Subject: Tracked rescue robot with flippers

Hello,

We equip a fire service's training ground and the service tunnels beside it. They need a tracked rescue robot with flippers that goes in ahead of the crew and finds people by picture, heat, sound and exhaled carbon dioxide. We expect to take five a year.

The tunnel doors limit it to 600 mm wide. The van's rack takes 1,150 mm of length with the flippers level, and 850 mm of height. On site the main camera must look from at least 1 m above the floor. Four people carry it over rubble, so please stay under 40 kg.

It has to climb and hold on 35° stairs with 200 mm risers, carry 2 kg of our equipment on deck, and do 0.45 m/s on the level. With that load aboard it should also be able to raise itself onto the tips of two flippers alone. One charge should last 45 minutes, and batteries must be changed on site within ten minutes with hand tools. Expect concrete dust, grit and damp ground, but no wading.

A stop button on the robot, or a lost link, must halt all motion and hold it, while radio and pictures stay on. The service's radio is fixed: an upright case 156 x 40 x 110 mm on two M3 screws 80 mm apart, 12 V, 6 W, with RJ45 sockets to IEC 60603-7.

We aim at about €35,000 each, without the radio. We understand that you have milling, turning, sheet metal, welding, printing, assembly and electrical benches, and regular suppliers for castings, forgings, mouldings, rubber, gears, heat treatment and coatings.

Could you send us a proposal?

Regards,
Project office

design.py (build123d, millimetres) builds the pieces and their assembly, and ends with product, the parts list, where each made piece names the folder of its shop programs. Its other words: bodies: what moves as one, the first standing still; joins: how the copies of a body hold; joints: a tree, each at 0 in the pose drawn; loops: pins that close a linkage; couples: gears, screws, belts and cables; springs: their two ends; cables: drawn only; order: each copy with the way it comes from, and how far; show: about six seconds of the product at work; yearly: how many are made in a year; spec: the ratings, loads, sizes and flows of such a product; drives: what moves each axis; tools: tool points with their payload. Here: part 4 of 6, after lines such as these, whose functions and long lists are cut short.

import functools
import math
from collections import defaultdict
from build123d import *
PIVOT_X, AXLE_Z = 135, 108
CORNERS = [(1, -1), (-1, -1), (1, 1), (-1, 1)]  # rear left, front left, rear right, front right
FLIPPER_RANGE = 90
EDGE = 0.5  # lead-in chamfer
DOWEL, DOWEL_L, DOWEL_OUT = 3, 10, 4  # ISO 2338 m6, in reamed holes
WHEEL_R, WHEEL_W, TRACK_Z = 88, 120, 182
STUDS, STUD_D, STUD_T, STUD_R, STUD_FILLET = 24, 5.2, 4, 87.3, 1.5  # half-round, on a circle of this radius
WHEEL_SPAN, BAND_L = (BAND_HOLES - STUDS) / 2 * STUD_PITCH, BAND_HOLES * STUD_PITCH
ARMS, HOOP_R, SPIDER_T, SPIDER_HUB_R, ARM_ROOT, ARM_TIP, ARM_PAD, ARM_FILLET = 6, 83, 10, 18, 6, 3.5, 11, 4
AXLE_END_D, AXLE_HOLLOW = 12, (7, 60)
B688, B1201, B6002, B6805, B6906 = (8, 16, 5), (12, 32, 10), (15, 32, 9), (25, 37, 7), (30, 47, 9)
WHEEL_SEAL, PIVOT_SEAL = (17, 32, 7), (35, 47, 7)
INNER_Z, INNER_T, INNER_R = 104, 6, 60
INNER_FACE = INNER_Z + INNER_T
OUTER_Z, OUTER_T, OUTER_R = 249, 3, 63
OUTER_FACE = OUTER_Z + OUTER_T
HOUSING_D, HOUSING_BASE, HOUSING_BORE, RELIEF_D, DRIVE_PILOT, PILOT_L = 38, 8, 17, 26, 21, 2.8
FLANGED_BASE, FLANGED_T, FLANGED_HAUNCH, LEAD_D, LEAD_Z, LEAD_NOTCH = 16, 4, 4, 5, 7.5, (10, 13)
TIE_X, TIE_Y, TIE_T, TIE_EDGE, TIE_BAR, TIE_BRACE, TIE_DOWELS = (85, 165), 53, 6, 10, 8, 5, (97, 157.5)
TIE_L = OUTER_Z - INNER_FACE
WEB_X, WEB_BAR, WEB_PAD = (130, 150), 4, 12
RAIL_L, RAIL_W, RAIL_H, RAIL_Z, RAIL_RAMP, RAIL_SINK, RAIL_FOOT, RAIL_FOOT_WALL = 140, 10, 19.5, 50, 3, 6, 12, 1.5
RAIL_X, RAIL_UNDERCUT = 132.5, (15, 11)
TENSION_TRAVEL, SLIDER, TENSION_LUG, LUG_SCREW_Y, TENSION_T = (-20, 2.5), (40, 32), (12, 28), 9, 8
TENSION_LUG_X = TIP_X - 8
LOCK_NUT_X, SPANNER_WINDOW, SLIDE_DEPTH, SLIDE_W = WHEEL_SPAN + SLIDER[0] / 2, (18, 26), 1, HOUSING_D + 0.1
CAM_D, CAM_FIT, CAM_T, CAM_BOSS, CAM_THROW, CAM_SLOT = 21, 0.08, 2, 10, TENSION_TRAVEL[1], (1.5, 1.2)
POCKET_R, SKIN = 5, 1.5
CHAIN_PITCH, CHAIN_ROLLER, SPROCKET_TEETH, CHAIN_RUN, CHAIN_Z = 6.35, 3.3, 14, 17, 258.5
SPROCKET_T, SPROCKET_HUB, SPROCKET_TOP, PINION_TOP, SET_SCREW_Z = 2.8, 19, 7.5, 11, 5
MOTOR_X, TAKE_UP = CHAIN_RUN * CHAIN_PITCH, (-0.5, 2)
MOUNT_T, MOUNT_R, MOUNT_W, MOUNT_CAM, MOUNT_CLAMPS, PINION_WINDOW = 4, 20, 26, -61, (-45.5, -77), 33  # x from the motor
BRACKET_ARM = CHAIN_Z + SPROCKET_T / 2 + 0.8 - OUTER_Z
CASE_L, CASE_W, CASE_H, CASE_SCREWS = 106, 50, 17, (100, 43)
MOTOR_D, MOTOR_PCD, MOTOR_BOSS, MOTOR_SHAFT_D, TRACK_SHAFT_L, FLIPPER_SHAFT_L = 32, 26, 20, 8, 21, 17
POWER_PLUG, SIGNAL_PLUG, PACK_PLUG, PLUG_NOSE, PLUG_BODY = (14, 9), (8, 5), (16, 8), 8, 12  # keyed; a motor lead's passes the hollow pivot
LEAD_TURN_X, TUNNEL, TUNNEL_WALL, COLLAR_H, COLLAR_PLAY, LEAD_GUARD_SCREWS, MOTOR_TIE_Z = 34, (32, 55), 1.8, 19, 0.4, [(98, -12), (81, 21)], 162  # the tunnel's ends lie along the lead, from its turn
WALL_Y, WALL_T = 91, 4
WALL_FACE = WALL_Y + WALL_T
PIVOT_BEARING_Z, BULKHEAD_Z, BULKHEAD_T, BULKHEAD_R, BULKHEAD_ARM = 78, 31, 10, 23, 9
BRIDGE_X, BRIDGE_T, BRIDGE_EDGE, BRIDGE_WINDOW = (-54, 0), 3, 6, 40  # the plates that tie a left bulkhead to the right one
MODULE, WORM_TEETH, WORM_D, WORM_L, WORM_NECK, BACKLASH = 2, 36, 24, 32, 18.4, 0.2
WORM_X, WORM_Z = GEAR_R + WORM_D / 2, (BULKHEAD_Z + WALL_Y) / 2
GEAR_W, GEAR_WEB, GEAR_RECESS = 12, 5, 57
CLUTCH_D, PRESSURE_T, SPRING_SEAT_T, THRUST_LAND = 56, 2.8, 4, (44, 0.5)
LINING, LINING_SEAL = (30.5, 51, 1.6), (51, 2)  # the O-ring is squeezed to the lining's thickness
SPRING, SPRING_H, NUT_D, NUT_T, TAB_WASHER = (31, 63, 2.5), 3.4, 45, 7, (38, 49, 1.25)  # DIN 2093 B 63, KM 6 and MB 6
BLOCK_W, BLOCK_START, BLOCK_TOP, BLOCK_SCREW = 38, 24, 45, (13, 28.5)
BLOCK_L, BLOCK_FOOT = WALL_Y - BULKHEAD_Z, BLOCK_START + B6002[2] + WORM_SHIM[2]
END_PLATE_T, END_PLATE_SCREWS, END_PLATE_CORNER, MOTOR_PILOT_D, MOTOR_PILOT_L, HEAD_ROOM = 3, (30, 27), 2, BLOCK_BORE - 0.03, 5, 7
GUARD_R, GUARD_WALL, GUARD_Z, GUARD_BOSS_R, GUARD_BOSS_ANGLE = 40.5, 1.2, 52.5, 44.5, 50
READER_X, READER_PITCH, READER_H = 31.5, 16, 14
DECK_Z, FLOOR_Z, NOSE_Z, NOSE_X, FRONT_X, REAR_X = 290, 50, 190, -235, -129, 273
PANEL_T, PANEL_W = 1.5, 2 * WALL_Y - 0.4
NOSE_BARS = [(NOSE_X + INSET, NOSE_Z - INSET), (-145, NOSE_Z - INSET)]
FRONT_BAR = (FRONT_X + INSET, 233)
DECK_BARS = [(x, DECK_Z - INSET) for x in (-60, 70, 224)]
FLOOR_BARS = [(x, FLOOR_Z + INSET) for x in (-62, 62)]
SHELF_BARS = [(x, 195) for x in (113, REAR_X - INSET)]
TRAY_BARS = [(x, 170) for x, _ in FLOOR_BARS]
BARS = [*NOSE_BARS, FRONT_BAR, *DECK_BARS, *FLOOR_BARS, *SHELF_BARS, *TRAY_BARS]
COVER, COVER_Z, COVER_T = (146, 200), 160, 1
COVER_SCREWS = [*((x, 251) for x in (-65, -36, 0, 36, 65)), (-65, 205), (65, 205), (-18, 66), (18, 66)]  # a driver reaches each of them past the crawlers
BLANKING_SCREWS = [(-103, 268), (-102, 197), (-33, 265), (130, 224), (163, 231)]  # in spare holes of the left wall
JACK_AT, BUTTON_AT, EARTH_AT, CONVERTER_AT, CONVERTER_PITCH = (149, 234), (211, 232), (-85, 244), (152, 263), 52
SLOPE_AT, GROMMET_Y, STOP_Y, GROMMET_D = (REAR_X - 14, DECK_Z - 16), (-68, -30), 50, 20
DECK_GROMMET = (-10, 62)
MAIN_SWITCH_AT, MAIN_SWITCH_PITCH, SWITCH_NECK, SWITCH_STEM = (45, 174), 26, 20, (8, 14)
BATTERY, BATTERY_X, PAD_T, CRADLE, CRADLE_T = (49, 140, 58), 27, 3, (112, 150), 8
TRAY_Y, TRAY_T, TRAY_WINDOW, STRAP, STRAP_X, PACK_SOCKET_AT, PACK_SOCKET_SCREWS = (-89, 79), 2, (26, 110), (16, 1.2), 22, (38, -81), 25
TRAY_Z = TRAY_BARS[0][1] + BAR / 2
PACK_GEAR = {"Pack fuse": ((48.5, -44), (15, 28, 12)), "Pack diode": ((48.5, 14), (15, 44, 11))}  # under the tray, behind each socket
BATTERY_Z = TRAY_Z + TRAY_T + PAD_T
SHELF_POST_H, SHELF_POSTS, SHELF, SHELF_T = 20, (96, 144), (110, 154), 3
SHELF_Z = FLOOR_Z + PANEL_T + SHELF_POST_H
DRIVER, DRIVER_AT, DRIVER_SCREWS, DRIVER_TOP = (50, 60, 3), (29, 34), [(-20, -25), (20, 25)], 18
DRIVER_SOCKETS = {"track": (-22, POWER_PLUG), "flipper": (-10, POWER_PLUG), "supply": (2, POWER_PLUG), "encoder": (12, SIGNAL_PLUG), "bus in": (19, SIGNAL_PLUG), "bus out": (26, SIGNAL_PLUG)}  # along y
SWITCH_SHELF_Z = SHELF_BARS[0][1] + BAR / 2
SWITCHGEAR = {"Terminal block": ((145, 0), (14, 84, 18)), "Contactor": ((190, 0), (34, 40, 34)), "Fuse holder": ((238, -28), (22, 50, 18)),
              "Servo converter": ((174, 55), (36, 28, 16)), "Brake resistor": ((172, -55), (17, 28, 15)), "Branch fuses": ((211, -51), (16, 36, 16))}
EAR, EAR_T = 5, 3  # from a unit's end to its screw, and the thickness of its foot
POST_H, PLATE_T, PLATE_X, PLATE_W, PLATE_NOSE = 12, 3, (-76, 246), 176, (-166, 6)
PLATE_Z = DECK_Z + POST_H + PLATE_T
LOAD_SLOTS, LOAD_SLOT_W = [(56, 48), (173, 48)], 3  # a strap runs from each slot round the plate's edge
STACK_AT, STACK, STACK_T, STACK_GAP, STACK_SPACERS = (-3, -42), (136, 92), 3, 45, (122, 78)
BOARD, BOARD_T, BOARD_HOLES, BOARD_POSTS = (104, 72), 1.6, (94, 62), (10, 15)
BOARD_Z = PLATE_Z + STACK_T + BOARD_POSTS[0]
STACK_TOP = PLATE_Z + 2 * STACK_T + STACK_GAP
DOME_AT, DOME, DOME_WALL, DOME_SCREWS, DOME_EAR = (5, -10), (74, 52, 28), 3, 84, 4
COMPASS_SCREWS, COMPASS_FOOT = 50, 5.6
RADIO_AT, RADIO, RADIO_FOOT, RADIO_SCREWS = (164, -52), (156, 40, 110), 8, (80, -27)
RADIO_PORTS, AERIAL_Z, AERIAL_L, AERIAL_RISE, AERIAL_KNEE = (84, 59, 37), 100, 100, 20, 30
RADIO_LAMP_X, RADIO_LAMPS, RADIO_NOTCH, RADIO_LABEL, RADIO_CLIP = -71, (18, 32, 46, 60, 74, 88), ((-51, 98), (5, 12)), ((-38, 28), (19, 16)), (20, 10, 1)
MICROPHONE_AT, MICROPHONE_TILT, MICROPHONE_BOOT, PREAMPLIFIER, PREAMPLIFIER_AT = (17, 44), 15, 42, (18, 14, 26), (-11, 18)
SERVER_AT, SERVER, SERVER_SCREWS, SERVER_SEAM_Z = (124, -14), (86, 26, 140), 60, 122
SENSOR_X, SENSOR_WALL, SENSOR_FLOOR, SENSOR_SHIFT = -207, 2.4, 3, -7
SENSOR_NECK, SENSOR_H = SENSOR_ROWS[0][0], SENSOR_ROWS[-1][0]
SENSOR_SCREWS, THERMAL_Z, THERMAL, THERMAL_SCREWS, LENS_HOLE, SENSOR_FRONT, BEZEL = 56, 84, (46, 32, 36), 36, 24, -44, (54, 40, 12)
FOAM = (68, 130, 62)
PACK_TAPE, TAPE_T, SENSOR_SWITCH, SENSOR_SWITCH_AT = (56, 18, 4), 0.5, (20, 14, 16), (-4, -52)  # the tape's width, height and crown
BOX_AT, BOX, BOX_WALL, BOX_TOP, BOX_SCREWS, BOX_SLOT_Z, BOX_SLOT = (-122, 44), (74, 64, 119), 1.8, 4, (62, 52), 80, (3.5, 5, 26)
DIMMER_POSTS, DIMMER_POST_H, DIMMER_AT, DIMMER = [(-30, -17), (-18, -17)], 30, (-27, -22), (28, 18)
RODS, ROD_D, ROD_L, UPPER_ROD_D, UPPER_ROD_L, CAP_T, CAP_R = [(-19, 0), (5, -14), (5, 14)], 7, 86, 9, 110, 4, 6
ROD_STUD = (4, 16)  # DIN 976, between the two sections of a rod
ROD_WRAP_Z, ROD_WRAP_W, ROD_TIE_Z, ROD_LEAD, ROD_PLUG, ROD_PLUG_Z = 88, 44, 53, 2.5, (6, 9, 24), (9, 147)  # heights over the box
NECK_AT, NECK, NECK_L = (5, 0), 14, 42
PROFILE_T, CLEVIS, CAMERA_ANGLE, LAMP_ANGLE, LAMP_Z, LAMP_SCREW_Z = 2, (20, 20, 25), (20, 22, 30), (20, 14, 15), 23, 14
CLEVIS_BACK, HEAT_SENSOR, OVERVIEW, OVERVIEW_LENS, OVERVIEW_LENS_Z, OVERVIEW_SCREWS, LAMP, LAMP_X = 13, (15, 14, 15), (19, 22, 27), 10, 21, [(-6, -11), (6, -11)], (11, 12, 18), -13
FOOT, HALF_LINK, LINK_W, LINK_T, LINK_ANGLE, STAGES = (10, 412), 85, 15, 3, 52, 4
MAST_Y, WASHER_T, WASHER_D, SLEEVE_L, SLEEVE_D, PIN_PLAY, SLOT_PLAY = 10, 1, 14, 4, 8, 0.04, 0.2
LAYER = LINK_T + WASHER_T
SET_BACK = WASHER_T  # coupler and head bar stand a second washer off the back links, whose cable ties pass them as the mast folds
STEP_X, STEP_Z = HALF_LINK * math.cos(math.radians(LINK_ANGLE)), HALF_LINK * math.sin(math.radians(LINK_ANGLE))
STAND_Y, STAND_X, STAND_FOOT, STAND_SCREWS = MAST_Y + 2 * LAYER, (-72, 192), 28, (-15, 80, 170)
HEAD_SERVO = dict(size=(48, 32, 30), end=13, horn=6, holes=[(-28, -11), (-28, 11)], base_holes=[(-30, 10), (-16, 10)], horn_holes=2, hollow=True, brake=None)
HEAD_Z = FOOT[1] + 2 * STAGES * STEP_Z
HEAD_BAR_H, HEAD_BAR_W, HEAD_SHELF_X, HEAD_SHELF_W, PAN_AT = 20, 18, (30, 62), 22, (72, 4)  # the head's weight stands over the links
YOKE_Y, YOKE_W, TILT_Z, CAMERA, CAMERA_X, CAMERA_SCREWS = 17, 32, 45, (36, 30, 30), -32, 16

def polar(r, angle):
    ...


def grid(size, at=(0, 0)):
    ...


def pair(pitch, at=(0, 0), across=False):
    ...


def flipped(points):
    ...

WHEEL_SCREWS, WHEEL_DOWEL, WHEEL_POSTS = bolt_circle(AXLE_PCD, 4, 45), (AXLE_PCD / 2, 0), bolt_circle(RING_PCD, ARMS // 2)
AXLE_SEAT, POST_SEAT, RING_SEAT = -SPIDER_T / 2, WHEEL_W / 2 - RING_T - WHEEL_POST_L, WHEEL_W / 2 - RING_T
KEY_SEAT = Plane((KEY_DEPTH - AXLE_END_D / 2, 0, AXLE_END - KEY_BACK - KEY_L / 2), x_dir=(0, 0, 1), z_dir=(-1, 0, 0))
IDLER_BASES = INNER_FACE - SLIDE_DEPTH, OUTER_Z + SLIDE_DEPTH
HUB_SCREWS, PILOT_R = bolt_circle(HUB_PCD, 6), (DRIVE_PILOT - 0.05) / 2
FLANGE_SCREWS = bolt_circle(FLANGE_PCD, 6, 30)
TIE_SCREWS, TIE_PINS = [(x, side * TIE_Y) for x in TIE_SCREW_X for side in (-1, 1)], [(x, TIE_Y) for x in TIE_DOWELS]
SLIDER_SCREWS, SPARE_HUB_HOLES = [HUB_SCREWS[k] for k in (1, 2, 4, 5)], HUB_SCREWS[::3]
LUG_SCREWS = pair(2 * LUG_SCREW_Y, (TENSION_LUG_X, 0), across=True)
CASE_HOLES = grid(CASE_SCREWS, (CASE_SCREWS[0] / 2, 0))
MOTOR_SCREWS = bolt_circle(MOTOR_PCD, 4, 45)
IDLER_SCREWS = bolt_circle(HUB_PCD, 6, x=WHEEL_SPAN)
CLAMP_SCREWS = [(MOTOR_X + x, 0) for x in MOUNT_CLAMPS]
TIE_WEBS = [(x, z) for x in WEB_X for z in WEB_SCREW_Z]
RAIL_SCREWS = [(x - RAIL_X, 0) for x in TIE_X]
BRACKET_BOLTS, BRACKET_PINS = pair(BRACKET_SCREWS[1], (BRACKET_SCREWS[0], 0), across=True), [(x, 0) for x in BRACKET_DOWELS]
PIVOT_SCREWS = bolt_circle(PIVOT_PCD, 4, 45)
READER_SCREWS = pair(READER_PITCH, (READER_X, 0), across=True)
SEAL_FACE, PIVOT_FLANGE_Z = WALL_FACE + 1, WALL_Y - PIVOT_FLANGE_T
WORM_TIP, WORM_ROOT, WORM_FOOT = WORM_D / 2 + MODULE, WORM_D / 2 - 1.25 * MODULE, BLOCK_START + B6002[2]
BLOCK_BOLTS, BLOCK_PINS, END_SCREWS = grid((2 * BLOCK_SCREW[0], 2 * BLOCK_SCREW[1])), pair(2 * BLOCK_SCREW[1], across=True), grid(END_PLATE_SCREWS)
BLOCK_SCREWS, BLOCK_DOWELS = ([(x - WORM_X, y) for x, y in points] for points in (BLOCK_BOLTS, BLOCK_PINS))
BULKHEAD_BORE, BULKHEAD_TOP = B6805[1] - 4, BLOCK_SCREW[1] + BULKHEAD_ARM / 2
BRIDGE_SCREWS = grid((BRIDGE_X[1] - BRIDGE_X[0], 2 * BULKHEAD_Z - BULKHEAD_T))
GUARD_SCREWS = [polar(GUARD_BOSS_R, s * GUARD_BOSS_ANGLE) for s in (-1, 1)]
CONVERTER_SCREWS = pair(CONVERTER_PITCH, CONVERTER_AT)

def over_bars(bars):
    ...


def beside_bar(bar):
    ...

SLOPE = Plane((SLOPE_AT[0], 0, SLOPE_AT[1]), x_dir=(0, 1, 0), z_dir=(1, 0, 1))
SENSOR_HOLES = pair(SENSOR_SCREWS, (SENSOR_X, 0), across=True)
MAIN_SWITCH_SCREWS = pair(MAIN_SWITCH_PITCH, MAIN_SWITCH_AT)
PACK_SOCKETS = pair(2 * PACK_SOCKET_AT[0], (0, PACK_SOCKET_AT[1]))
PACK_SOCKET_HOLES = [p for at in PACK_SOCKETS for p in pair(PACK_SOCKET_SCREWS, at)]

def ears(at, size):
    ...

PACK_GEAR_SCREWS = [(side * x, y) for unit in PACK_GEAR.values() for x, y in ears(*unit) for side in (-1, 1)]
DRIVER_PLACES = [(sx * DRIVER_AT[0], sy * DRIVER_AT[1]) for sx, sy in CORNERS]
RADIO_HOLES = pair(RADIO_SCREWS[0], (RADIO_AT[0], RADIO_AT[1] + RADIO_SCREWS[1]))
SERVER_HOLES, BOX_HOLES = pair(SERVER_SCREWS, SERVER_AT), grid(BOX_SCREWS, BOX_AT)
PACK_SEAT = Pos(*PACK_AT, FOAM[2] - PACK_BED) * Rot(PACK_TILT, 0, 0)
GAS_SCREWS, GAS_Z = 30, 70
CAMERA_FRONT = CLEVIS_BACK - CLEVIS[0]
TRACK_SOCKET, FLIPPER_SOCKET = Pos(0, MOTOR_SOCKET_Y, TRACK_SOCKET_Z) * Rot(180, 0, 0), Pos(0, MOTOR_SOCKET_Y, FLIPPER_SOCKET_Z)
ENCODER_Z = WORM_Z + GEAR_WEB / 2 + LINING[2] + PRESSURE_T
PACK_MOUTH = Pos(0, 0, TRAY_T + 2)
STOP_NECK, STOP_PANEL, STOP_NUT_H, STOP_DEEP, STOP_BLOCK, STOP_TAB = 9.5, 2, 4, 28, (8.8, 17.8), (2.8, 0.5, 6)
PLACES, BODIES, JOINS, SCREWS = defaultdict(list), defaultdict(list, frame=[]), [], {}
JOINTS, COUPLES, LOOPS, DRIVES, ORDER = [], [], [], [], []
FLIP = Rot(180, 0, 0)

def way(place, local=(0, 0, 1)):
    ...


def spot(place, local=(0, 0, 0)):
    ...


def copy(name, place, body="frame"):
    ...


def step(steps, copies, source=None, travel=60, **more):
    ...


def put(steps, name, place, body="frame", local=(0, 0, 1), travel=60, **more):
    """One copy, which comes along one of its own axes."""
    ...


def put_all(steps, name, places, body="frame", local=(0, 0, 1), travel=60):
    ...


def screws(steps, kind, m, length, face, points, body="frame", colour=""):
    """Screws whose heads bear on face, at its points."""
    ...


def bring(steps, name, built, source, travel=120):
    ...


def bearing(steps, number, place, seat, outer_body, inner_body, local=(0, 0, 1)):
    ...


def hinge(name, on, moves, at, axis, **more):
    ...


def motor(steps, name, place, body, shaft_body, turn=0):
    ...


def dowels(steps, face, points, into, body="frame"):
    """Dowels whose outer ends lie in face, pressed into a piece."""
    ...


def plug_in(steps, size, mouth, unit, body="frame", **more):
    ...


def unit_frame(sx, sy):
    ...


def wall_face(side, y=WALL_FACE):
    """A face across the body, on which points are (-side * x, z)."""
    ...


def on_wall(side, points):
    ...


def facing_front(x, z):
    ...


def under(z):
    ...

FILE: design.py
def pivot(steps, n, sx, sy, wall):
    """One flipper's shaft, limiter and worm drive, on its side wall."""
    at = lambda z: unit_frame(sx, sy) * Pos(0, 0, z)
    flipper, worm_body, outward, inward = f"flipper {n}", f"worm {n}", (0, sy, 0), (0, 0, -1)

    def lining(z):
        put(steps, "Friction lining", at(z), flipper, inward)
        put(steps, "Lining seal", at(z + LINING[2] / 2), flipper, inward)

    built = []
    housing = put(built, "Pivot housing", at(0))
    outer_ring = bearing(built, 6906, at(PIVOT_BEARING_Z), housing, "frame", flipper, inward)
    JOINS.append([put(built, "Pivot seal", at(SEAL_FACE) * FLIP, local=inward), housing, "press"])
    bring(steps, f"pivot housing {n}", built, (0, -sy, 0))
    screws(steps, "Sunk", 4, 10, at(WALL_FACE), PIVOT_SCREWS, colour="black")
    shaft = put(steps, "Pivot shaft", at(0), flipper, travel=100)
    put(steps, "Encoder ring", at(ENCODER_Z), flipper, inward)
    put(steps, "Encoder reader", at(PIVOT_FLANGE_Z), local=(1, 0, 0))
    screws(steps, "Button", 3, 20, at(PIVOT_FLANGE_Z - READER_H) * FLIP, READER_SCREWS)
    put(steps, "Pressure disc", at(ENCODER_Z - PRESSURE_T), flipper, inward)
    lining(WORM_Z + GEAR_WEB / 2)
    wheel, z = put(steps, "Worm wheel", at(WORM_Z), flipper, inward), WORM_Z - GEAR_WEB / 2 - LINING[2]  # held by the two linings only: it is set to slip at 75 N m
    lining(z)
    for name, height in (("Pressure disc", PRESSURE_T), ("Spring seat", SPRING_SEAT_T), ("Disc spring", SPRING_H), ("Tab washer", TAB_WASHER[2]), ("Ring nut", NUT_T)):
        z -= height
        put(steps, name, at(z), flipper, inward)
    put(steps, "Gear guard", at(GUARD_Z), local=inward)
    screws(steps, "Tapping", 2.9, 9.5, at(WALL_FACE), GUARD_SCREWS)

    spindle = Plane((sx * (PIVOT_X - WORM_X), sy * WORM_Z, AXLE_Z), x_dir=(sx, 0, 0), z_dir=(0, 0, 1)).location
    built, rotor, driver = [], [], []
    block, worm = put(built, "Worm housing", spindle), put(rotor, "Worm", spindle, worm_body)
    for turn in (Pos(), FLIP):  # the inner rings are pressed onto the worm, and the outer ones slide into the housing
        place = spindle * turn * Pos(0, 0, BLOCK_START)
        rings = [copy("Bearing 6002 outer", place), copy("Bearing 6002 inner", place, worm_body)]
        step(rotor, rings, way(place), 30)
        JOINS.append([rings[1], worm, "press"])
    bring(built, f"worm {n} with bearings", rotor, (0, 0, -1), 90)
    put(built, "Worm shim", spindle * under(-WORM_FOOT), travel=10)
    put(built, "Worm cap", spindle * under(-BLOCK_FOOT))
    screws(built, "Button", 3, 8, spindle * under(-BLOCK_FOOT - END_PLATE_T), END_SCREWS)
    put(driver, "Motor plate", spindle * Pos(0, 0, BLOCK_TOP))
    face, turn = spindle * under(BLOCK_TOP + END_PLATE_T) * Rot(0, 0, 180), 180 if sx == sy else 0  # the socket lies toward the robot's middle
    parts = motor(driver, "Flipper motor", face, "frame", worm_body, turn)
    screws(driver, "Button", 3, 8, spindle * under(BLOCK_TOP), MOTOR_SCREWS)
    bring(built, f"flipper motor {n}", driver, (0, 0, 1))
    screws(built, "Button", 3, 8, spindle * Pos(0, 0, BLOCK_TOP + END_PLATE_T), END_SCREWS)
    plug_in(built, POWER_PLUG, face * Rot(0, 0, turn) * FLIPPER_SOCKET, parts[0])
    bring(steps, f"worm drive {n}", built, (-sx, 0, 0), 45)
    dowels(steps, at(WALL_FACE), BLOCK_DOWELS, block)
    screws(steps, "Sunk", 4, 12, at(WALL_FACE), BLOCK_SCREWS, colour="black")
    dowels(steps, at(BULKHEAD_Z - DOWEL_OUT) * FLIP, BLOCK_DOWELS, block)
    built = []
    inner_ring = bearing(built, 6805, at(BULKHEAD_Z - B6805[2]), put(built, "Bulkhead", at(BULKHEAD_Z)), "frame", flipper)
    bring(steps, f"bulkhead {n}", built, (0, -sy, 0))
    screws(steps, "Cap", 4, 16, at(BULKHEAD_Z - BULKHEAD_T) * FLIP, BLOCK_SCREWS)

    JOINS.extend([[outer_ring, shaft, "press"], [inner_ring, shaft, "press"]])
    hinge(flipper, "frame", flipper, spot(at(PIVOT_BEARING_Z)), (0, -sx, 0), range=[-FLIPPER_RANGE, FLIPPER_RANGE])
    hinge(worm_body, "frame", worm_body, spot(spindle), (0, 0, 1))
    COUPLES.append({"follows": worm_body, "drive": flipper, "ratio": WORM_TEETH, "between": [worm, wheel]})
    DRIVES.append({"joint": flipper, "by": parts, "rated": 24, "peak": 54, "speed": 35, "brake": True})  # 1.6 N m at 210 rpm, through 36:1 at 43%


def wheel_set(steps, name, place, body, flipper, ends):
    """A wheel with both its housings; ends: each housing's name, place and base. A sleeve presses each inner ring home through the housing's open back."""
    built = []
    axle = put(built, name, place, body)
    dowels(built, place * Pos(0, 0, AXLE_SEAT + DOWEL_OUT), [WHEEL_DOWEL], axle, body)
    spider = put(built, "Wheel spider", place, body, travel=100)
    screws(built, "Button", 4, 16, place * Pos(0, 0, SPIDER_T / 2), WHEEL_SCREWS, body)
    for side in (place, place * Rot(0, 180, 0)):
        put_all(built, "Wheel post", [side * Pos(*p, POST_SEAT) for p in WHEEL_POSTS], body, travel=12)
        put(built, "Wheel rim", side, body, travel=100)
        put(built, "End ring", side * Pos(0, 0, RING_SEAT), body, travel=40)
        screws(built, "Sunk", 3, 8, side * Pos(0, 0, WHEEL_W / 2), WHEEL_POSTS, body, colour="black")
    for k, (kind, back, base) in enumerate(ends, 1):
        group = []
        housing = put(group, kind, back, flipper)
        JOINS.append([bearing(group, 1201, back * Pos(0, 0, base), housing, flipper, body), axle, "press"])
        JOINS.append([put(group, "Wheel seal", back * under(base + B1201[2] + 0.5 + WHEEL_SEAL[2]), flipper, (0, 0, -1)), housing, "press"])
        if kind == "Flanged housing":
            JOINS.append([put(group, "Pivot bush", back, flipper, (0, 0, -1), 14), housing, "glue"])
        bring(built, f"{body} housing {k}", group, way(back, (0, 0, -1)), 60)
        if kind == "Idler housing" and k == 1:  # its back lies over the inner plate's slots, and is shut against grit; the set screws go in with thread sealant
            JOINS.append([put(built, "Housing plug", back * under(CAM_T + 0.1), flipper, travel=10), housing, "press"])
            screws(built, "Set", 3, 4, back * under(EDGE), SPARE_HUB_HOLES, flipper)
    bring(steps, body + " set", built, way(place), 160)
    return spider

def crawler_frame(steps, at, flipper):
    """The inner plate with its braced box and the slide rails; the motor's lead, with both its plugs, is laid under its guard."""
    box, across = [], lambda origin, x_dir, z_dir: at(0, INNER_FACE) * Plane(origin, x_dir=x_dir, z_dir=z_dir).location
    put(steps, "Inner plate", at(0, INNER_Z), flipper)
    put(steps, "Lead guard", at(0, INNER_Z + SKIN), flipper)
    screws(steps, "Tapping", 2.9, 9.5, at(0, INNER_Z) * FLIP, flipped(LEAD_GUARD_SCREWS), flipper)
    put_all(box, "Cross web", [across((x - TIE_T / 2, 0, 0), (0, 1, 0), (1, 0, 0)) for x in WEB_X], flipper)
    for side in (-1, 1):
        place = across((0, side * TIE_Y + TIE_T / 2, 0), (1, 0, 0), (0, -1, 0))
        tie = put(box, "Cross tie", place, flipper, (0, 0, -side))
        screws(box, "Button", 3, 12, place * Pos(0, TIE_L) * FLIP if side > 0 else place * Pos(0, 0, TIE_T), TIE_WEBS, flipper)
    dowels(box, at(0, INNER_FACE - DOWEL_OUT) * FLIP, flipped(TIE_PINS), tie, flipper)
    dowels(box, at(0, OUTER_FACE), TIE_PINS, tie, flipper)
    bring(steps, flipper + " box", box, way(at(0, 0)))
    screws(steps, "Button", 3, 14, at(0, INNER_Z) * FLIP, TIE_SCREWS, flipper, colour="black")
    for side in (1, -1):
        rails = [at(RAIL_X, TRACK_Z + s * side * RAIL_Z) * Rot(90 - 90 * side, 0, 0) * Pos(0, TIE_Y + TIE_T / 2 + RAIL_FOOT, -RAIL_W / 2) for s in (-1, 1)]
        put_all(steps, "Rail foot", [rail * Pos(x, -RAIL_FOOT / 2) for rail in rails for x, _ in RAIL_SCREWS], flipper, (0, 1, 0))
        put_all(steps, "Slide rail", rails, flipper, (0, 1, 0))
        screws(steps, "Cap", 3, 30, rails[0] * Pos(0, RAIL_H - RAIL_SINK, RAIL_W / 2) * Rot(-90, 0, 0), [(x, y) for x, _ in RAIL_SCREWS for y in (0, -2 * RAIL_Z)], flipper)
    put(steps, "Tension lug", at(TENSION_LUG_X, INNER_Z - TENSION_T), flipper, (0, 0, -1))
    screws(steps, "Button", 3, 14, at(0, INNER_Z - TENSION_T) * FLIP, LUG_SCREWS, flipper)


def motor_cartridge(steps, at, flipper, pinion):
    """Track motor, pinion and outboard bearing on one mount."""
    base, bracket = at(MOTOR_X, OUTER_Z - MOUNT_T), []
    put(steps, "Motor mount", base, flipper)
    parts = motor(steps, "Track motor", base, flipper, pinion)
    screws(steps, "Button", 3, 8, at(MOTOR_X, OUTER_Z), MOTOR_SCREWS, flipper)
    sprocket = put(steps, "Motor sprocket", at(MOTOR_X, CHAIN_Z) * FLIP, pinion, (0, 0, -1))
    screws(steps, "Set", 3, 4, at(MOTOR_X + MOTOR_SHAFT_D / 2 + 4, CHAIN_Z - SET_SCREW_Z) * Rot(0, 90, 0), [(0, 0)], pinion)
    arm = put(bracket, "Pinion bracket", at(MOTOR_X, OUTER_Z), flipper)
    bearing(bracket, 688, at(MOTOR_X, OUTER_Z + BRACKET_ARM), arm, flipper, pinion, (0, 0, -1))
    dowels(bracket, base * FLIP, BRACKET_PINS, arm, flipper)
    bring(steps, pinion + " bracket", bracket, way(base), 30)
    screws(steps, "Sunk", 4, 12, base * FLIP, BRACKET_BOLTS, flipper, colour="black")
    put(steps, "Setting cam", at(MOTOR_X + MOUNT_CAM, OUTER_Z), flipper)
    return parts, sprocket


def crawler(steps, n, sx, sy):
    """One crawler unit, built outward on its pivot flange."""
    at = lambda x, z: unit_frame(sx, sy) * Pos(x, 0, z)
    flipper, wheel, idler, pinion, out = f"flipper {n}", f"track {n}", f"idler {n}", f"pinion {n}", (0, sy, 0)
    built, cartridge = [], []
    crawler_frame(built, at, flipper)
    # The idler's two slides and the motor's are drawn clamped
    ends = [("Idler housing", at(WHEEL_SPAN, IDLER_BASES[0]), HOUSING_BASE), ("Idler housing", at(WHEEL_SPAN, IDLER_BASES[1]) * FLIP, HOUSING_BASE)]
    idler_spider = wheel_set(built, "Idler axle", at(WHEEL_SPAN, TRACK_Z) * Rot(0, 0, 180 / STUDS), idler, flipper, ends)
    put(built, "Tension slider", at(WHEEL_SPAN, INNER_Z - TENSION_T), flipper, (0, 0, -1))
    screws(built, "Button", 3, 20, at(WHEEL_SPAN, INNER_Z - TENSION_T) * FLIP, SLIDER_SCREWS, flipper)
    put(built, "Nut M4", at(LOCK_NUT_X, INNER_Z - TENSION_T / 2) * Rot(0, 90, 0) * Rot(0, 0, 90), flipper, travel=10)
    screws(built, "Cap", 4, 80, at(TENSION_LUG_X + TENSION_LUG[0] / 2, INNER_Z - TENSION_T / 2) * Rot(0, 90, 0), [(0, 0)], flipper)
    bring(steps, f"crawler frame {n}", built, out, 180)
    plug_in(steps, POWER_PLUG, driver_place(sx, sy) * Pos(0, DRIVER_SOCKETS["track"][0], DRIVER_TOP), f"Motor driver-{n}",
            local=None, path=[[0, 0, 30], [0, 300 * sy, 0]])  # fed through the pivot, and plugged in through the open hatch
    ends = [("Flanged housing", at(0, INNER_FACE), FLANGED_BASE), ("Drive housing", at(0, OUTER_Z) * FLIP, HOUSING_BASE)]
    drive_spider = wheel_set(steps, "Drive axle", at(0, TRACK_Z), wheel, flipper, ends)
    screws(steps, "Cap", 6, 16, at(0, INNER_FACE + FLANGED_T), FLANGE_SCREWS, flipper)
    # The motor is plugged in while the frame is open; at a belt change it stays there, in the guard's collar, and the outer plate comes off alone.
    parts, small = motor_cartridge(cartridge, at, flipper, pinion)
    bring(steps, f"track motor {n}", cartridge, out, 170)
    plug_in(steps, POWER_PLUG, at(MOTOR_X, OUTER_Z - MOUNT_T) * TRACK_SOCKET, parts[0], flipper)
    JOINS.append([put(steps, "Motor tie", at(MOTOR_X, MOTOR_TIE_Z), flipper, None, in_place="tied"), parts[0], "tie"])
    band, belt = copy("Band", at(0, TRACK_Z), flipper), copy("Belt", at(0, TRACK_Z), flipper)  # both run round the wheels; they are drawn at rest on the flipper
    step(steps, [band], in_place="wound")  # band and belt are one endless loop, pushed on from the side with the jack screw out and the idler 20 back
    step(steps, [belt], in_place="wound")
    JOINS.append([belt, band, "overmould"])
    put(steps, "Setting cam", at(WHEEL_SPAN, IDLER_BASES[1]), flipper)
    put(steps, "Outer plate", at(0, OUTER_Z), flipper)
    screws(steps, "Sunk", 3, 12, at(0, OUTER_FACE), TIE_SCREWS, flipper, colour="black")
    screws(steps, "Button", 4, 8, at(0, OUTER_FACE), CLAMP_SCREWS, flipper)
    # Jack screw and cam draw the idler out until the belt's upper run lifts 3 mm off both rails under 10 N; then the housings' screws are tightened.
    screws(steps, "Button", 3, 8, at(0, OUTER_FACE), HUB_SCREWS + IDLER_SCREWS, flipper, colour="black")
    put(steps, "Axle key", at(0, TRACK_Z) * KEY_SEAT.location, wheel, travel=10)
    large = put(steps, "Axle sprocket", at(0, CHAIN_Z), wheel)
    screws(steps, "Set", 3, 4, at(AXLE_END_D / 2 + 4, CHAIN_Z + SET_SCREW_Z) * Rot(0, 90, 0), [(0, 0)], wheel)
    chain = put(steps, "Chain", at(0, CHAIN_Z), flipper, None, in_place="wound")  # closed by its connecting link, and set to 2 mm of sag by the mount's cam
    put(steps, "Chain cover", at(0, OUTER_FACE), flipper)
    screws(steps, "Button", 3, 20, at(0, OUTER_FACE + CASE_H), CASE_HOLES, flipper)

    for body, x, z in ((wheel, 0, TRACK_Z), (idler, WHEEL_SPAN, TRACK_Z), (pinion, MOTOR_X, OUTER_Z)):
        hinge(body, flipper, body, spot(at(x, z)), (0, 1, 0))
    COUPLES.append({"follows": idler, "drive": wheel, "between": [idler_spider, drive_spider], "belt": band})
    COUPLES.append({"follows": pinion, "drive": wheel, "between": [small, large], "belt": chain})
    DRIVES.append({"joint": wheel, "by": parts, "rated": 5.5, "peak": 10, "speed": 340, "brake": True})  # 5.5 N m at 57 rpm, through the 1:1 chain


def side_assembly(side):
    built, face, inside = [], wall_face(side), wall_face(side, WALL_Y)
    wall = put(built, "Left wall" if side < 0 else "Right wall", inside)
    if side < 0:
        screws(built, "Button", 4, 8, face, [EARTH_AT])
        put(built, "Nut M4", face * Pos(*EARTH_AT, -SKIN) * FLIP, travel=10)
    for n, (sx, sy) in enumerate(CORNERS, 1):
        if sy == side:
            pivot(built, n, sx, sy, wall)
    put(built, "Converter 12 V" if side < 0 else "Converter 5 V", inside * Pos(*on_wall(side, [CONVERTER_AT])[0]) * FLIP)
    screws(built, "Button", 3, 8, face, on_wall(side, CONVERTER_SCREWS), colour="black")
    if side < 0:
        screws(built, "Button", 3, 5, face, BLANKING_SCREWS, colour="black")
        put(built, "Charging socket", face * Pos(JACK_AT))
        put(built, "Logic switch", face * Pos(BUTTON_AT))
    return built


REAR_FACE = Plane.YZ.offset(REAR_X).location
NOSE_FACE, FRONT_FACE = (Plane((x, 0, 0), x_dir=(0, -1, 0), z_dir=(-1, 0, 0)).location for x in (NOSE_X, FRONT_X))
SENSOR = Pos(SENSOR_X, 0, NOSE_Z)
BUS_ORDER = [(-1, 1), (1, 1), (1, -1), (-1, -1)]
FOAM_PLACE = SENSOR * Pos(SENSOR_SHIFT, 0, SENSOR_H)
PACK_PLACE, SENSOR_SWITCH_PLACE = FOAM_PLACE * PACK_SEAT, FOAM_PLACE * Pos(*SENSOR_SWITCH_AT, FOAM[2])
PACK_SOCKET_PLACES = [Location((x, y, TRAY_Z), (0, 0, 180 * (x < 0))) for x, y in PACK_SOCKETS]  # plus lies toward its fuse


def driver_place(sx, sy):
    return Pos(sx * DRIVER_AT[0], sy * DRIVER_AT[1], SHELF_Z + SHELF_T) * Rot(0, 0, 90 - 90 * sy)


def body_assembly(steps):
    bring(steps, "left side", side_assembly(-1), None)
    put_all(steps, "Cross bar", [Pos(x, 0, z) for x, z in BARS], local=(0, 1, 0), travel=100)
    screws(steps, "Sunk", 4, 12, wall_face(-1), BARS, colour="black")
    built, top = [], TRAY_Z + TRAY_T
    tray = put(built, "Battery tray", Pos(0, 0, TRAY_Z))
    JOINS.extend([piece, tray, "glue"] for piece in [put(built, "Battery cradle", Pos(0, 0, top)), *put_all(built, "Battery pad", [Pos(*p, top) for p in pair(2 * BATTERY_X)])])
    put_all(built, "Pack socket", PACK_SOCKET_PLACES, local=(0, 0, -1), travel=20)
    screws(built, "Button", 3, 5, Pos(0, 0, top), PACK_SOCKET_HOLES)
    for name, ((x, y), _) in PACK_GEAR.items():
        put_all(built, name, [Pos(p) * under(TRAY_Z) for p in pair(2 * x, (0, y))], travel=20)
    screws(built, "Button", 3, 5, under(TRAY_Z - EAR_T), flipped(PACK_GEAR_SCREWS))
    steps.append({"group": "tray", "steps": built})
    step(steps, ["@tray"], path=[[0, 0, 8], [0, 200, 0]])
    screws(steps, "Button", 4, 8, Pos(0, 0, top), over_bars(TRAY_BARS))
    bring(steps, "right side", side_assembly(1), (0, 1, 0))
    screws(steps, "Sunk", 4, 12, wall_face(1), on_wall(1, BARS), colour="black")
    for x, _ in pair(2 * PIVOT_X + sum(BRIDGE_X)):
        for turn in (Pos(), FLIP):
            edge = Pos(x, 0, AXLE_Z) * turn * Pos(0, 0, BULKHEAD_TOP)
            put(steps, "Bulkhead tie", edge, local=None, path=[way(edge, (0, 0, 2)), [math.copysign(200, x), 0, 0]])
            screws(steps, "Cap", 5, 10, edge * Pos(0, 0, BRIDGE_T), BRIDGE_SCREWS)

    built, floor = [], FLOOR_Z + PANEL_T
    put(built, "Belly pan", Pos())
    put_all(built, "Shelf post", [Pos(x, y, floor) * Rot(0, 0, 90) for x, y in grid(SHELF_POSTS)])
    screws(built, "Button", 4, 8, under(FLOOR_Z), grid(SHELF_POSTS), colour="black")
    shelf = []
    put(shelf, "Driver shelf", Pos(0, 0, SHELF_Z))
    drivers = put_all(shelf, "Motor driver", [driver_place(*corner) for corner in CORNERS])
    screws(shelf, "Button", 3, 6, Pos(0, 0, SHELF_Z + SHELF_T + DRIVER[2]), [(x + u, y + v) for x, y in DRIVER_PLACES for u, v in DRIVER_SCREWS])
    for driver, corner in zip(drivers, CORNERS):
        for name, (y, size) in DRIVER_SOCKETS.items():
            if name != "track" and (name, corner) != ("bus out", BUS_ORDER[-1]):
                plug_in(shelf, size, driver_place(*corner) * Pos(0, y, DRIVER_TOP), driver)
    bring(built, "drivers", shelf, (0, 0, 1))
    screws(built, "Button", 4, 8, Pos(0, 0, SHELF_Z + SHELF_T), grid(SHELF_POSTS))
    switch = REAR_FACE * Pos(*MAIN_SWITCH_AT, -PANEL_T)
    put(built, "Main switch", switch, local=(0, 0, -1))
    screws(built, "Button", 3, 8, REAR_FACE, MAIN_SWITCH_SCREWS, colour="black")
    put(built, "Main switch key", switch, travel=20)
    bring(steps, "pan", built, (0, 0, -1), 180)
    screws(steps, "Button", 4, 8, NOSE_FACE, beside_bar(NOSE_BARS[0]), colour="black")
    screws(steps, "Button", 4, 8, REAR_FACE, beside_bar(SHELF_BARS[1]), colour="black")
    screws(steps, "Button", 4, 8, under(FLOOR_Z), over_bars(FLOOR_BARS), colour="black")

    built, top = [], SWITCH_SHELF_Z + SHELF_T
    put(built, "Switch shelf", Pos(0, 0, SWITCH_SHELF_Z))
    for name, (at, _) in SWITCHGEAR.items():
        put(built, name, Pos(*at, top))
    screws(built, "Button", 3, 6, Pos(0, 0, top + EAR_T), [p for unit in SWITCHGEAR.values() for p in ears(*unit)])
    steps.append({"group": "switchgear", "steps": built})
    step(steps, ["@switchgear"], path=[[0, 0, 5], [180, 0, 0]])
    screws(steps, "Button", 4, 8, Pos(0, 0, top), over_bars(SHELF_BARS))

    built, sensor = [], []
    deck = put(built, "Deck", Pos())
    for place in [Pos(*DECK_GROMMET, DECK_Z), *(SLOPE.location * Pos(y, 0) for y in GROMMET_Y)]:
        JOINS.append([put(built, "Grommet", place), deck, "snap"])
    stop = SLOPE.location * Pos(STOP_Y, 0)
    step(built, [copy("Stop button body", stop), copy("Stop button head", stop)], way(stop))
    put(built, "Stop button nut", stop * Pos(0, 0, STOP_PANEL - PANEL_T), local=(0, 0, -1), travel=20)
    put(built, "Stop button contacts", stop, local=(0, 0, -1), travel=20)
    housing = put(sensor, "Sensor housing", SENSOR)
    front = SENSOR * facing_front(SENSOR_FRONT, THERMAL_Z)
    put(sensor, "Thermal camera", front * Pos(0, 0, -SENSOR_FLOOR), local=None, path=[[16, 0, 0], [0, 0, 50]])
    screws(sensor, "Button", 3, 8, front, pair(THERMAL_SCREWS))
    foam = put(sensor, "Foam cap", FOAM_PLACE)
    pack = put(sensor, "Sensor battery", PACK_PLACE)
    JOINS.extend([[foam, housing, "glue"], [pack, foam, "glue"], [put(sensor, "Sensor switch", SENSOR_SWITCH_PLACE), foam, "glue"]])  # double-sided tape
    JOINS.append([put(sensor, "Pack tape", PACK_PLACE), pack, "glue"])
    bring(built, "front sensor", sensor, (0, 0, 1))
    screws(built, "Tapping", 2.9, 9.5, under(NOSE_Z - PANEL_T), SENSOR_HOLES)
    JOINS.append([put(built, "Deck bush", Pos(SENSOR_X, 0) * under(NOSE_Z - PANEL_T)), deck, "press"])
    bring(steps, "deck", built, (0, 0, 1))
    screws(steps, "Button", 4, 8, Pos(0, 0, NOSE_Z), over_bars(NOSE_BARS), colour="black")
    screws(steps, "Button", 4, 8, FRONT_FACE, beside_bar(FRONT_BAR), colour="black")
    put_all(steps, "Deck post", [Pos(x, y, DECK_Z) for x, y in over_bars(DECK_BARS)])
    cover = put(steps, "Rear cover", Pos(), local=(1, 0, 0))
    JOINS.extend([cover, wall, "glue"] for wall in ("Left wall-1", "Right wall-1"))  # double-sided tape


def battery_assembly(steps):
    """The packs slide in from the left, over the gap between the crawlers, with the robot on the floor and its flippers level."""
    for side in (-1, 1):
        pack = put(steps, "Battery", Pos(side * BATTERY_X, 0, BATTERY_Z), local=(0, -1, 0), travel=340)
        JOINS.append([put(steps, "Battery strap", Pos(side * STRAP_X, 0, TRAY_Z), local=None, in_place="tied"), pack, "tie"])
    for k, place in enumerate(PACK_SOCKET_PLACES, 1):
        plug_in(steps, PACK_PLUG, place * PACK_MOUTH, f"Pack socket-{k}")
    for side in (-1, 1):
        put(steps, "Side cover", wall_face(side), local=None, path=[[0, 4 * side, 0], [0, 0, 200]])
        screws(steps, "Button", 3, 5, wall_face(side, WALL_FACE + COVER_T), COVER_SCREWS)


BOX_PLACE, RADIO_PLACE = Pos(*BOX_AT, PLATE_Z), Pos(*RADIO_AT, PLATE_Z + RADIO_FOOT)
CAP_Z = BOX[2] + ROD_L + UPPER_ROD_L
POST_PLACE = BOX_PLACE * Pos(*NECK_AT, CAP_Z + CAP_T)
CLEVIS_PLACE, LAMP_PLACE = POST_PLACE * Pos(0, 0, NECK_L), POST_PLACE * Pos(-NECK / 2, 0, LAMP_Z)
FRONT_ROD, NEAR_ROD = (BOX_PLACE * Pos(*at, BOX[2]) for at in RODS[:2])
ROD_PLUGS = [foot * Rot(0, 0, turn) * Pos((d + ROD_PLUG[0]) / 2, 0, z) for foot, turn, d, z in zip((NEAR_ROD, FRONT_ROD), (-90, -135), (ROD_D, UPPER_ROD_D), ROD_PLUG_Z)]
ROD_TIE, ROD_WRAP = (NEAR_ROD * Rot(0, 0, -20) * Pos(0, 0, z) for z in (ROD_TIE_Z, ROD_WRAP_Z))
COMPUTER = Pos(*STACK_AT, BOARD_Z + BOARD_T + BOARD_POSTS[1])


def slim_mast():
    mast, cap, lamp, top = [], [], [], BOX_PLACE * Pos(0, 0, BOX[2])
    put(mast, "Mast box", BOX_PLACE)
    put_all(mast, "Mast rod", [top * Pos(at) for at in RODS])
    screws(mast, "Button", 4, 12, top * under(-BOX_TOP), flipped(RODS))
    put_all(mast, "Dimmer post", [top * Pos(at) for at in DIMMER_POSTS])
    screws(mast, "Button", 3, 12, top * under(-BOX_TOP), flipped(DIMMER_POSTS))
    put(mast, "Lamp dimmer", top * Pos(0, 0, DIMMER_POST_H))
    screws(mast, "Button", 3, 6, top * Pos(0, 0, DIMMER_POST_H + BOARD_T), DIMMER_POSTS)
    front = BOX_PLACE * facing_front(-BOX[0] / 2, GAS_Z)
    put(mast, "Gas sensor", front * Pos(0, 0, -BOX_WALL), local=(0, -1, 0), travel=100)
    screws(mast, "Button", 3, 8, front, pair(GAS_SCREWS))
    put_all(mast, "Rod stud", [top * Pos(*at, ROD_L + ROD_STUD[1] / 2) for at in RODS], travel=ROD_STUD[1])
    put_all(mast, "Upper mast rod", [top * Pos(*at, ROD_L) for at in RODS])
    put(cap, "Rod cap", BOX_PLACE * Pos(0, 0, CAP_Z))
    put(cap, "Camera post", POST_PLACE)
    screws(cap, "Button", 4, 12, BOX_PLACE * under(CAP_Z), [NECK_AT])
    bring(mast, "rod cap", cap, (0, 0, 1))
    screws(mast, "Button", 4, 12, BOX_PLACE * Pos(0, 0, CAP_Z + CAP_T), RODS)
    put(lamp, "Lamp bracket", LAMP_PLACE)
    put(lamp, "Lamp", LAMP_PLACE * Pos(LAMP_X, 0))
    screws(lamp, "Button", 3, 8, LAMP_PLACE * under(-PROFILE_T), [(LAMP_X, 0)])
    bring(mast, "lamp", lamp, (-1, 0, 0), 40)
    screws(mast, "Button", 3, 8, POST_PLACE * facing_front(-NECK / 2 - PROFILE_T, LAMP_SCREW_Z), [(0, 0)])
    put(mast, "Sensor clevis", CLEVIS_PLACE)
    screws(mast, "Button", 4, 10, CLEVIS_PLACE * Pos(0, 0, PROFILE_T), [(0, 0)])  # the key passes through the upper hole
    put(mast, "Heat sensor", CLEVIS_PLACE * Pos(0, 0, CLEVIS[2] - PROFILE_T - HEAT_SENSOR[2]), local=(-1, 0, 0), travel=40)
    bracket = CLEVIS_PLACE * Pos(0, 0, CLEVIS[2])
    put(mast, "Camera bracket", bracket)
    screws(mast, "Button", 4, 10, bracket * Pos(0, 0, PROFILE_T), [(0, 0)])
    put(mast, "Overview camera", bracket * facing_front(CAMERA_FRONT + PROFILE_T, OVERVIEW_LENS_Z), local=(0, 0, -1), travel=30)
    screws(mast, "Button", 3, 6, bracket * facing_front(CAMERA_FRONT, OVERVIEW_LENS_Z), OVERVIEW_SCREWS)
    for place, rod_copy in zip(ROD_PLUGS, ("Mast rod-2", "Upper mast rod-1")):
        JOINS.append([put(mast, "Rod plug", place, local=(1, 0, 0), travel=5), rod_copy, "glue"])  # double-sided tape
    JOINS.append([put(mast, "Rod tie", ROD_TIE, local=None, in_place="tied"), "Mast rod-2", "tie"])
    JOINS.append([put(mast, "Rod wrap", ROD_WRAP, local=None, in_place="wound"), "Upper mast rod-2", "glue"])  # by its own adhesive
    return mast

def equipment_assembly(steps):
    built = []
    put(built, "Equipment plate", Pos(0, 0, PLATE_Z))
    put(built, "Video server", Pos(*SERVER_AT, PLATE_Z))
    screws(built, "Button", 3, 8, under(PLATE_Z - PLATE_T), flipped(SERVER_HOLES))
    bring(built, "slim mast", slim_mast(), (0, 0, 1))
    screws(built, "Tapping", 2.9, 9.5, under(PLATE_Z - PLATE_T), flipped(BOX_HOLES))
    bring(steps, "equipment plate", built, (0, 0, 1))
    screws(steps, "Sunk", 4, 10, Pos(0, 0, PLATE_Z), over_bars(DECK_BARS), colour="black")

    stack = lambda z: Pos(*STACK_AT, z)
    put(steps, "Lower stack plate", stack(PLATE_Z))
    put_all(steps, "Lower board post", [stack(PLATE_Z + STACK_T) * Pos(p) for p in grid(BOARD_HOLES)])
    put(steps, "Controller board", stack(BOARD_Z))
    put_all(steps, "Upper board post", [stack(BOARD_Z + BOARD_T) * Pos(p) for p in grid(BOARD_HOLES)])
    put(steps, "Computer module", COMPUTER)
    screws(steps, "Button", 3, 6, COMPUTER * Pos(0, 0, BOARD_T), grid(BOARD_HOLES))
    put_all(steps, "Stack spacer", [stack(PLATE_Z + STACK_T) * Pos(p) for p in grid(STACK_SPACERS)])
    built, dome = [], stack(STACK_TOP) * Pos(DOME_AT)
    put(built, "Upper stack plate", stack(STACK_TOP - STACK_T))
    for name, foot, pitch, length in (("Compass module", COMPASS_FOOT, COMPASS_SCREWS, 14), ("Compass cover", DOME_EAR, DOME_SCREWS, 12)):
        put(built, name, dome)
        screws(built, "Button", 3, length, dome * Pos(0, 0, foot), pair(pitch))
        put_all(built, "Nut M3", [dome * Pos(*p, -STACK_T) * FLIP for p in pair(pitch)], travel=10)
    bring(steps, "stack top", built, (0, 0, 1))
    screws(steps, "Cap", 3, 55, stack(STACK_TOP), grid(STACK_SPACERS))

    radio = [copy(name, RADIO_PLACE) for name in ("Radio case", "Radio foot")]
    step(steps, radio, (0, 0, 1), 130)
    put(steps, "Radio aerial", RADIO_PLACE * Pos(RADIO[0] / 2, -6, AERIAL_Z), local=(1, 0, 0))
    put(steps, "Radio clip", RADIO_PLACE * Pos(RADIO_SCREWS[0] / 2, 0))
    screws(steps, "Button", 3, 12, Pos(0, 0, PLATE_Z + RADIO_FOOT), [RADIO_HOLES[0], (*RADIO_HOLES[1], RADIO_CLIP[2])])
    for name, z in zip(("White plug", "White plug", "Blue plug"), RADIO_PORTS):
        JOINS.append([put(steps, name, RADIO_PLACE * Pos(RADIO[0] / 2, -6, z), local=(1, 0, 0)), radio[0], "press"])  # held by latch and contact springs
    JOINS.append([put(steps, "Microphone", MICROPHONE_PLACE), radio[0], "glue"])  # double-sided tape
    JOINS.append([put(steps, "Preamplifier", PREAMPLIFIER_PLACE), radio[0], "glue"])
    for x, _ in LOAD_SLOTS:
        JOINS.append([put(steps, "Load strap", Pos(x, 0, PLATE_Z), local=None, in_place="tied"), "Equipment plate-1", "tie"])


MICROPHONE_PLACE = RADIO_PLACE * Plane.XZ.offset(RADIO[1] / 2).location * Pos(MICROPHONE_AT) * Rot(0, 0, -MICROPHONE_TILT)
PREAMPLIFIER_PLACE = RADIO_PLACE * Plane.YZ.offset(RADIO[0] / 2).location * Pos(PREAMPLIFIER_AT)
HEAD_BAR = Pos(FOOT[0], STAND_Y + SET_BACK, HEAD_Z)
YOKE = HEAD_BAR * Pos(*PAN_AT, HEAD_BAR_H + HEAD_SERVO["size"][2] + HEAD_SERVO["horn"])
TILT_SERVO = YOKE * Plane((0, LINK_T - YOKE_Y, TILT_Z), x_dir=(0, 0, 1), z_dir=(0, -1, 0)).location
CAMERA_ARM = TILT_SERVO * Pos(0, 0, HEAD_SERVO["horn"]) * Rot(0, 0, -90)


def node(column, row, y=MAST_Y):
    """A pin of the scissors: column 0 is the fixed side, 1 the crossings, 2 the sliding side."""
    return [FOOT[0] + column * STEP_X, y, FOOT[1] + row * STEP_Z]


def strip_at(point, angle, layer):
    c, s = polar(1, angle)
    return Plane((point[0], MAST_Y + layer * LAYER + LINK_T, point[2]), x_dir=(c, 0, s), z_dir=(0, -1, 0)).location


# The half links along which the head's wires climb: the link, its layer, and the pins below and above.
WIRE_WAY = [("front link 1", 0, (0, 0), (1, 1)), ("back link 1", 1, (1, 1), (0, 2)), ("front link 2", 0, (0, 2), (1, 3)), ("front link 2", 0, (1, 3), (2, 4)),
            ("back link 3", 1, (2, 4), (1, 5)), ("back link 3", 1, (1, 5), (0, 6)), ("front link 4", 0, (0, 6), (1, 7)), ("back link 4", 1, (1, 7), (0, 8))]


def tie_place(layer, low, high):
    return strip_at(node(*low), LINK_ANGLE if high[0] > low[0] else 180 - LINK_ANGLE, layer) * Pos(HALF_LINK / 2, 0)
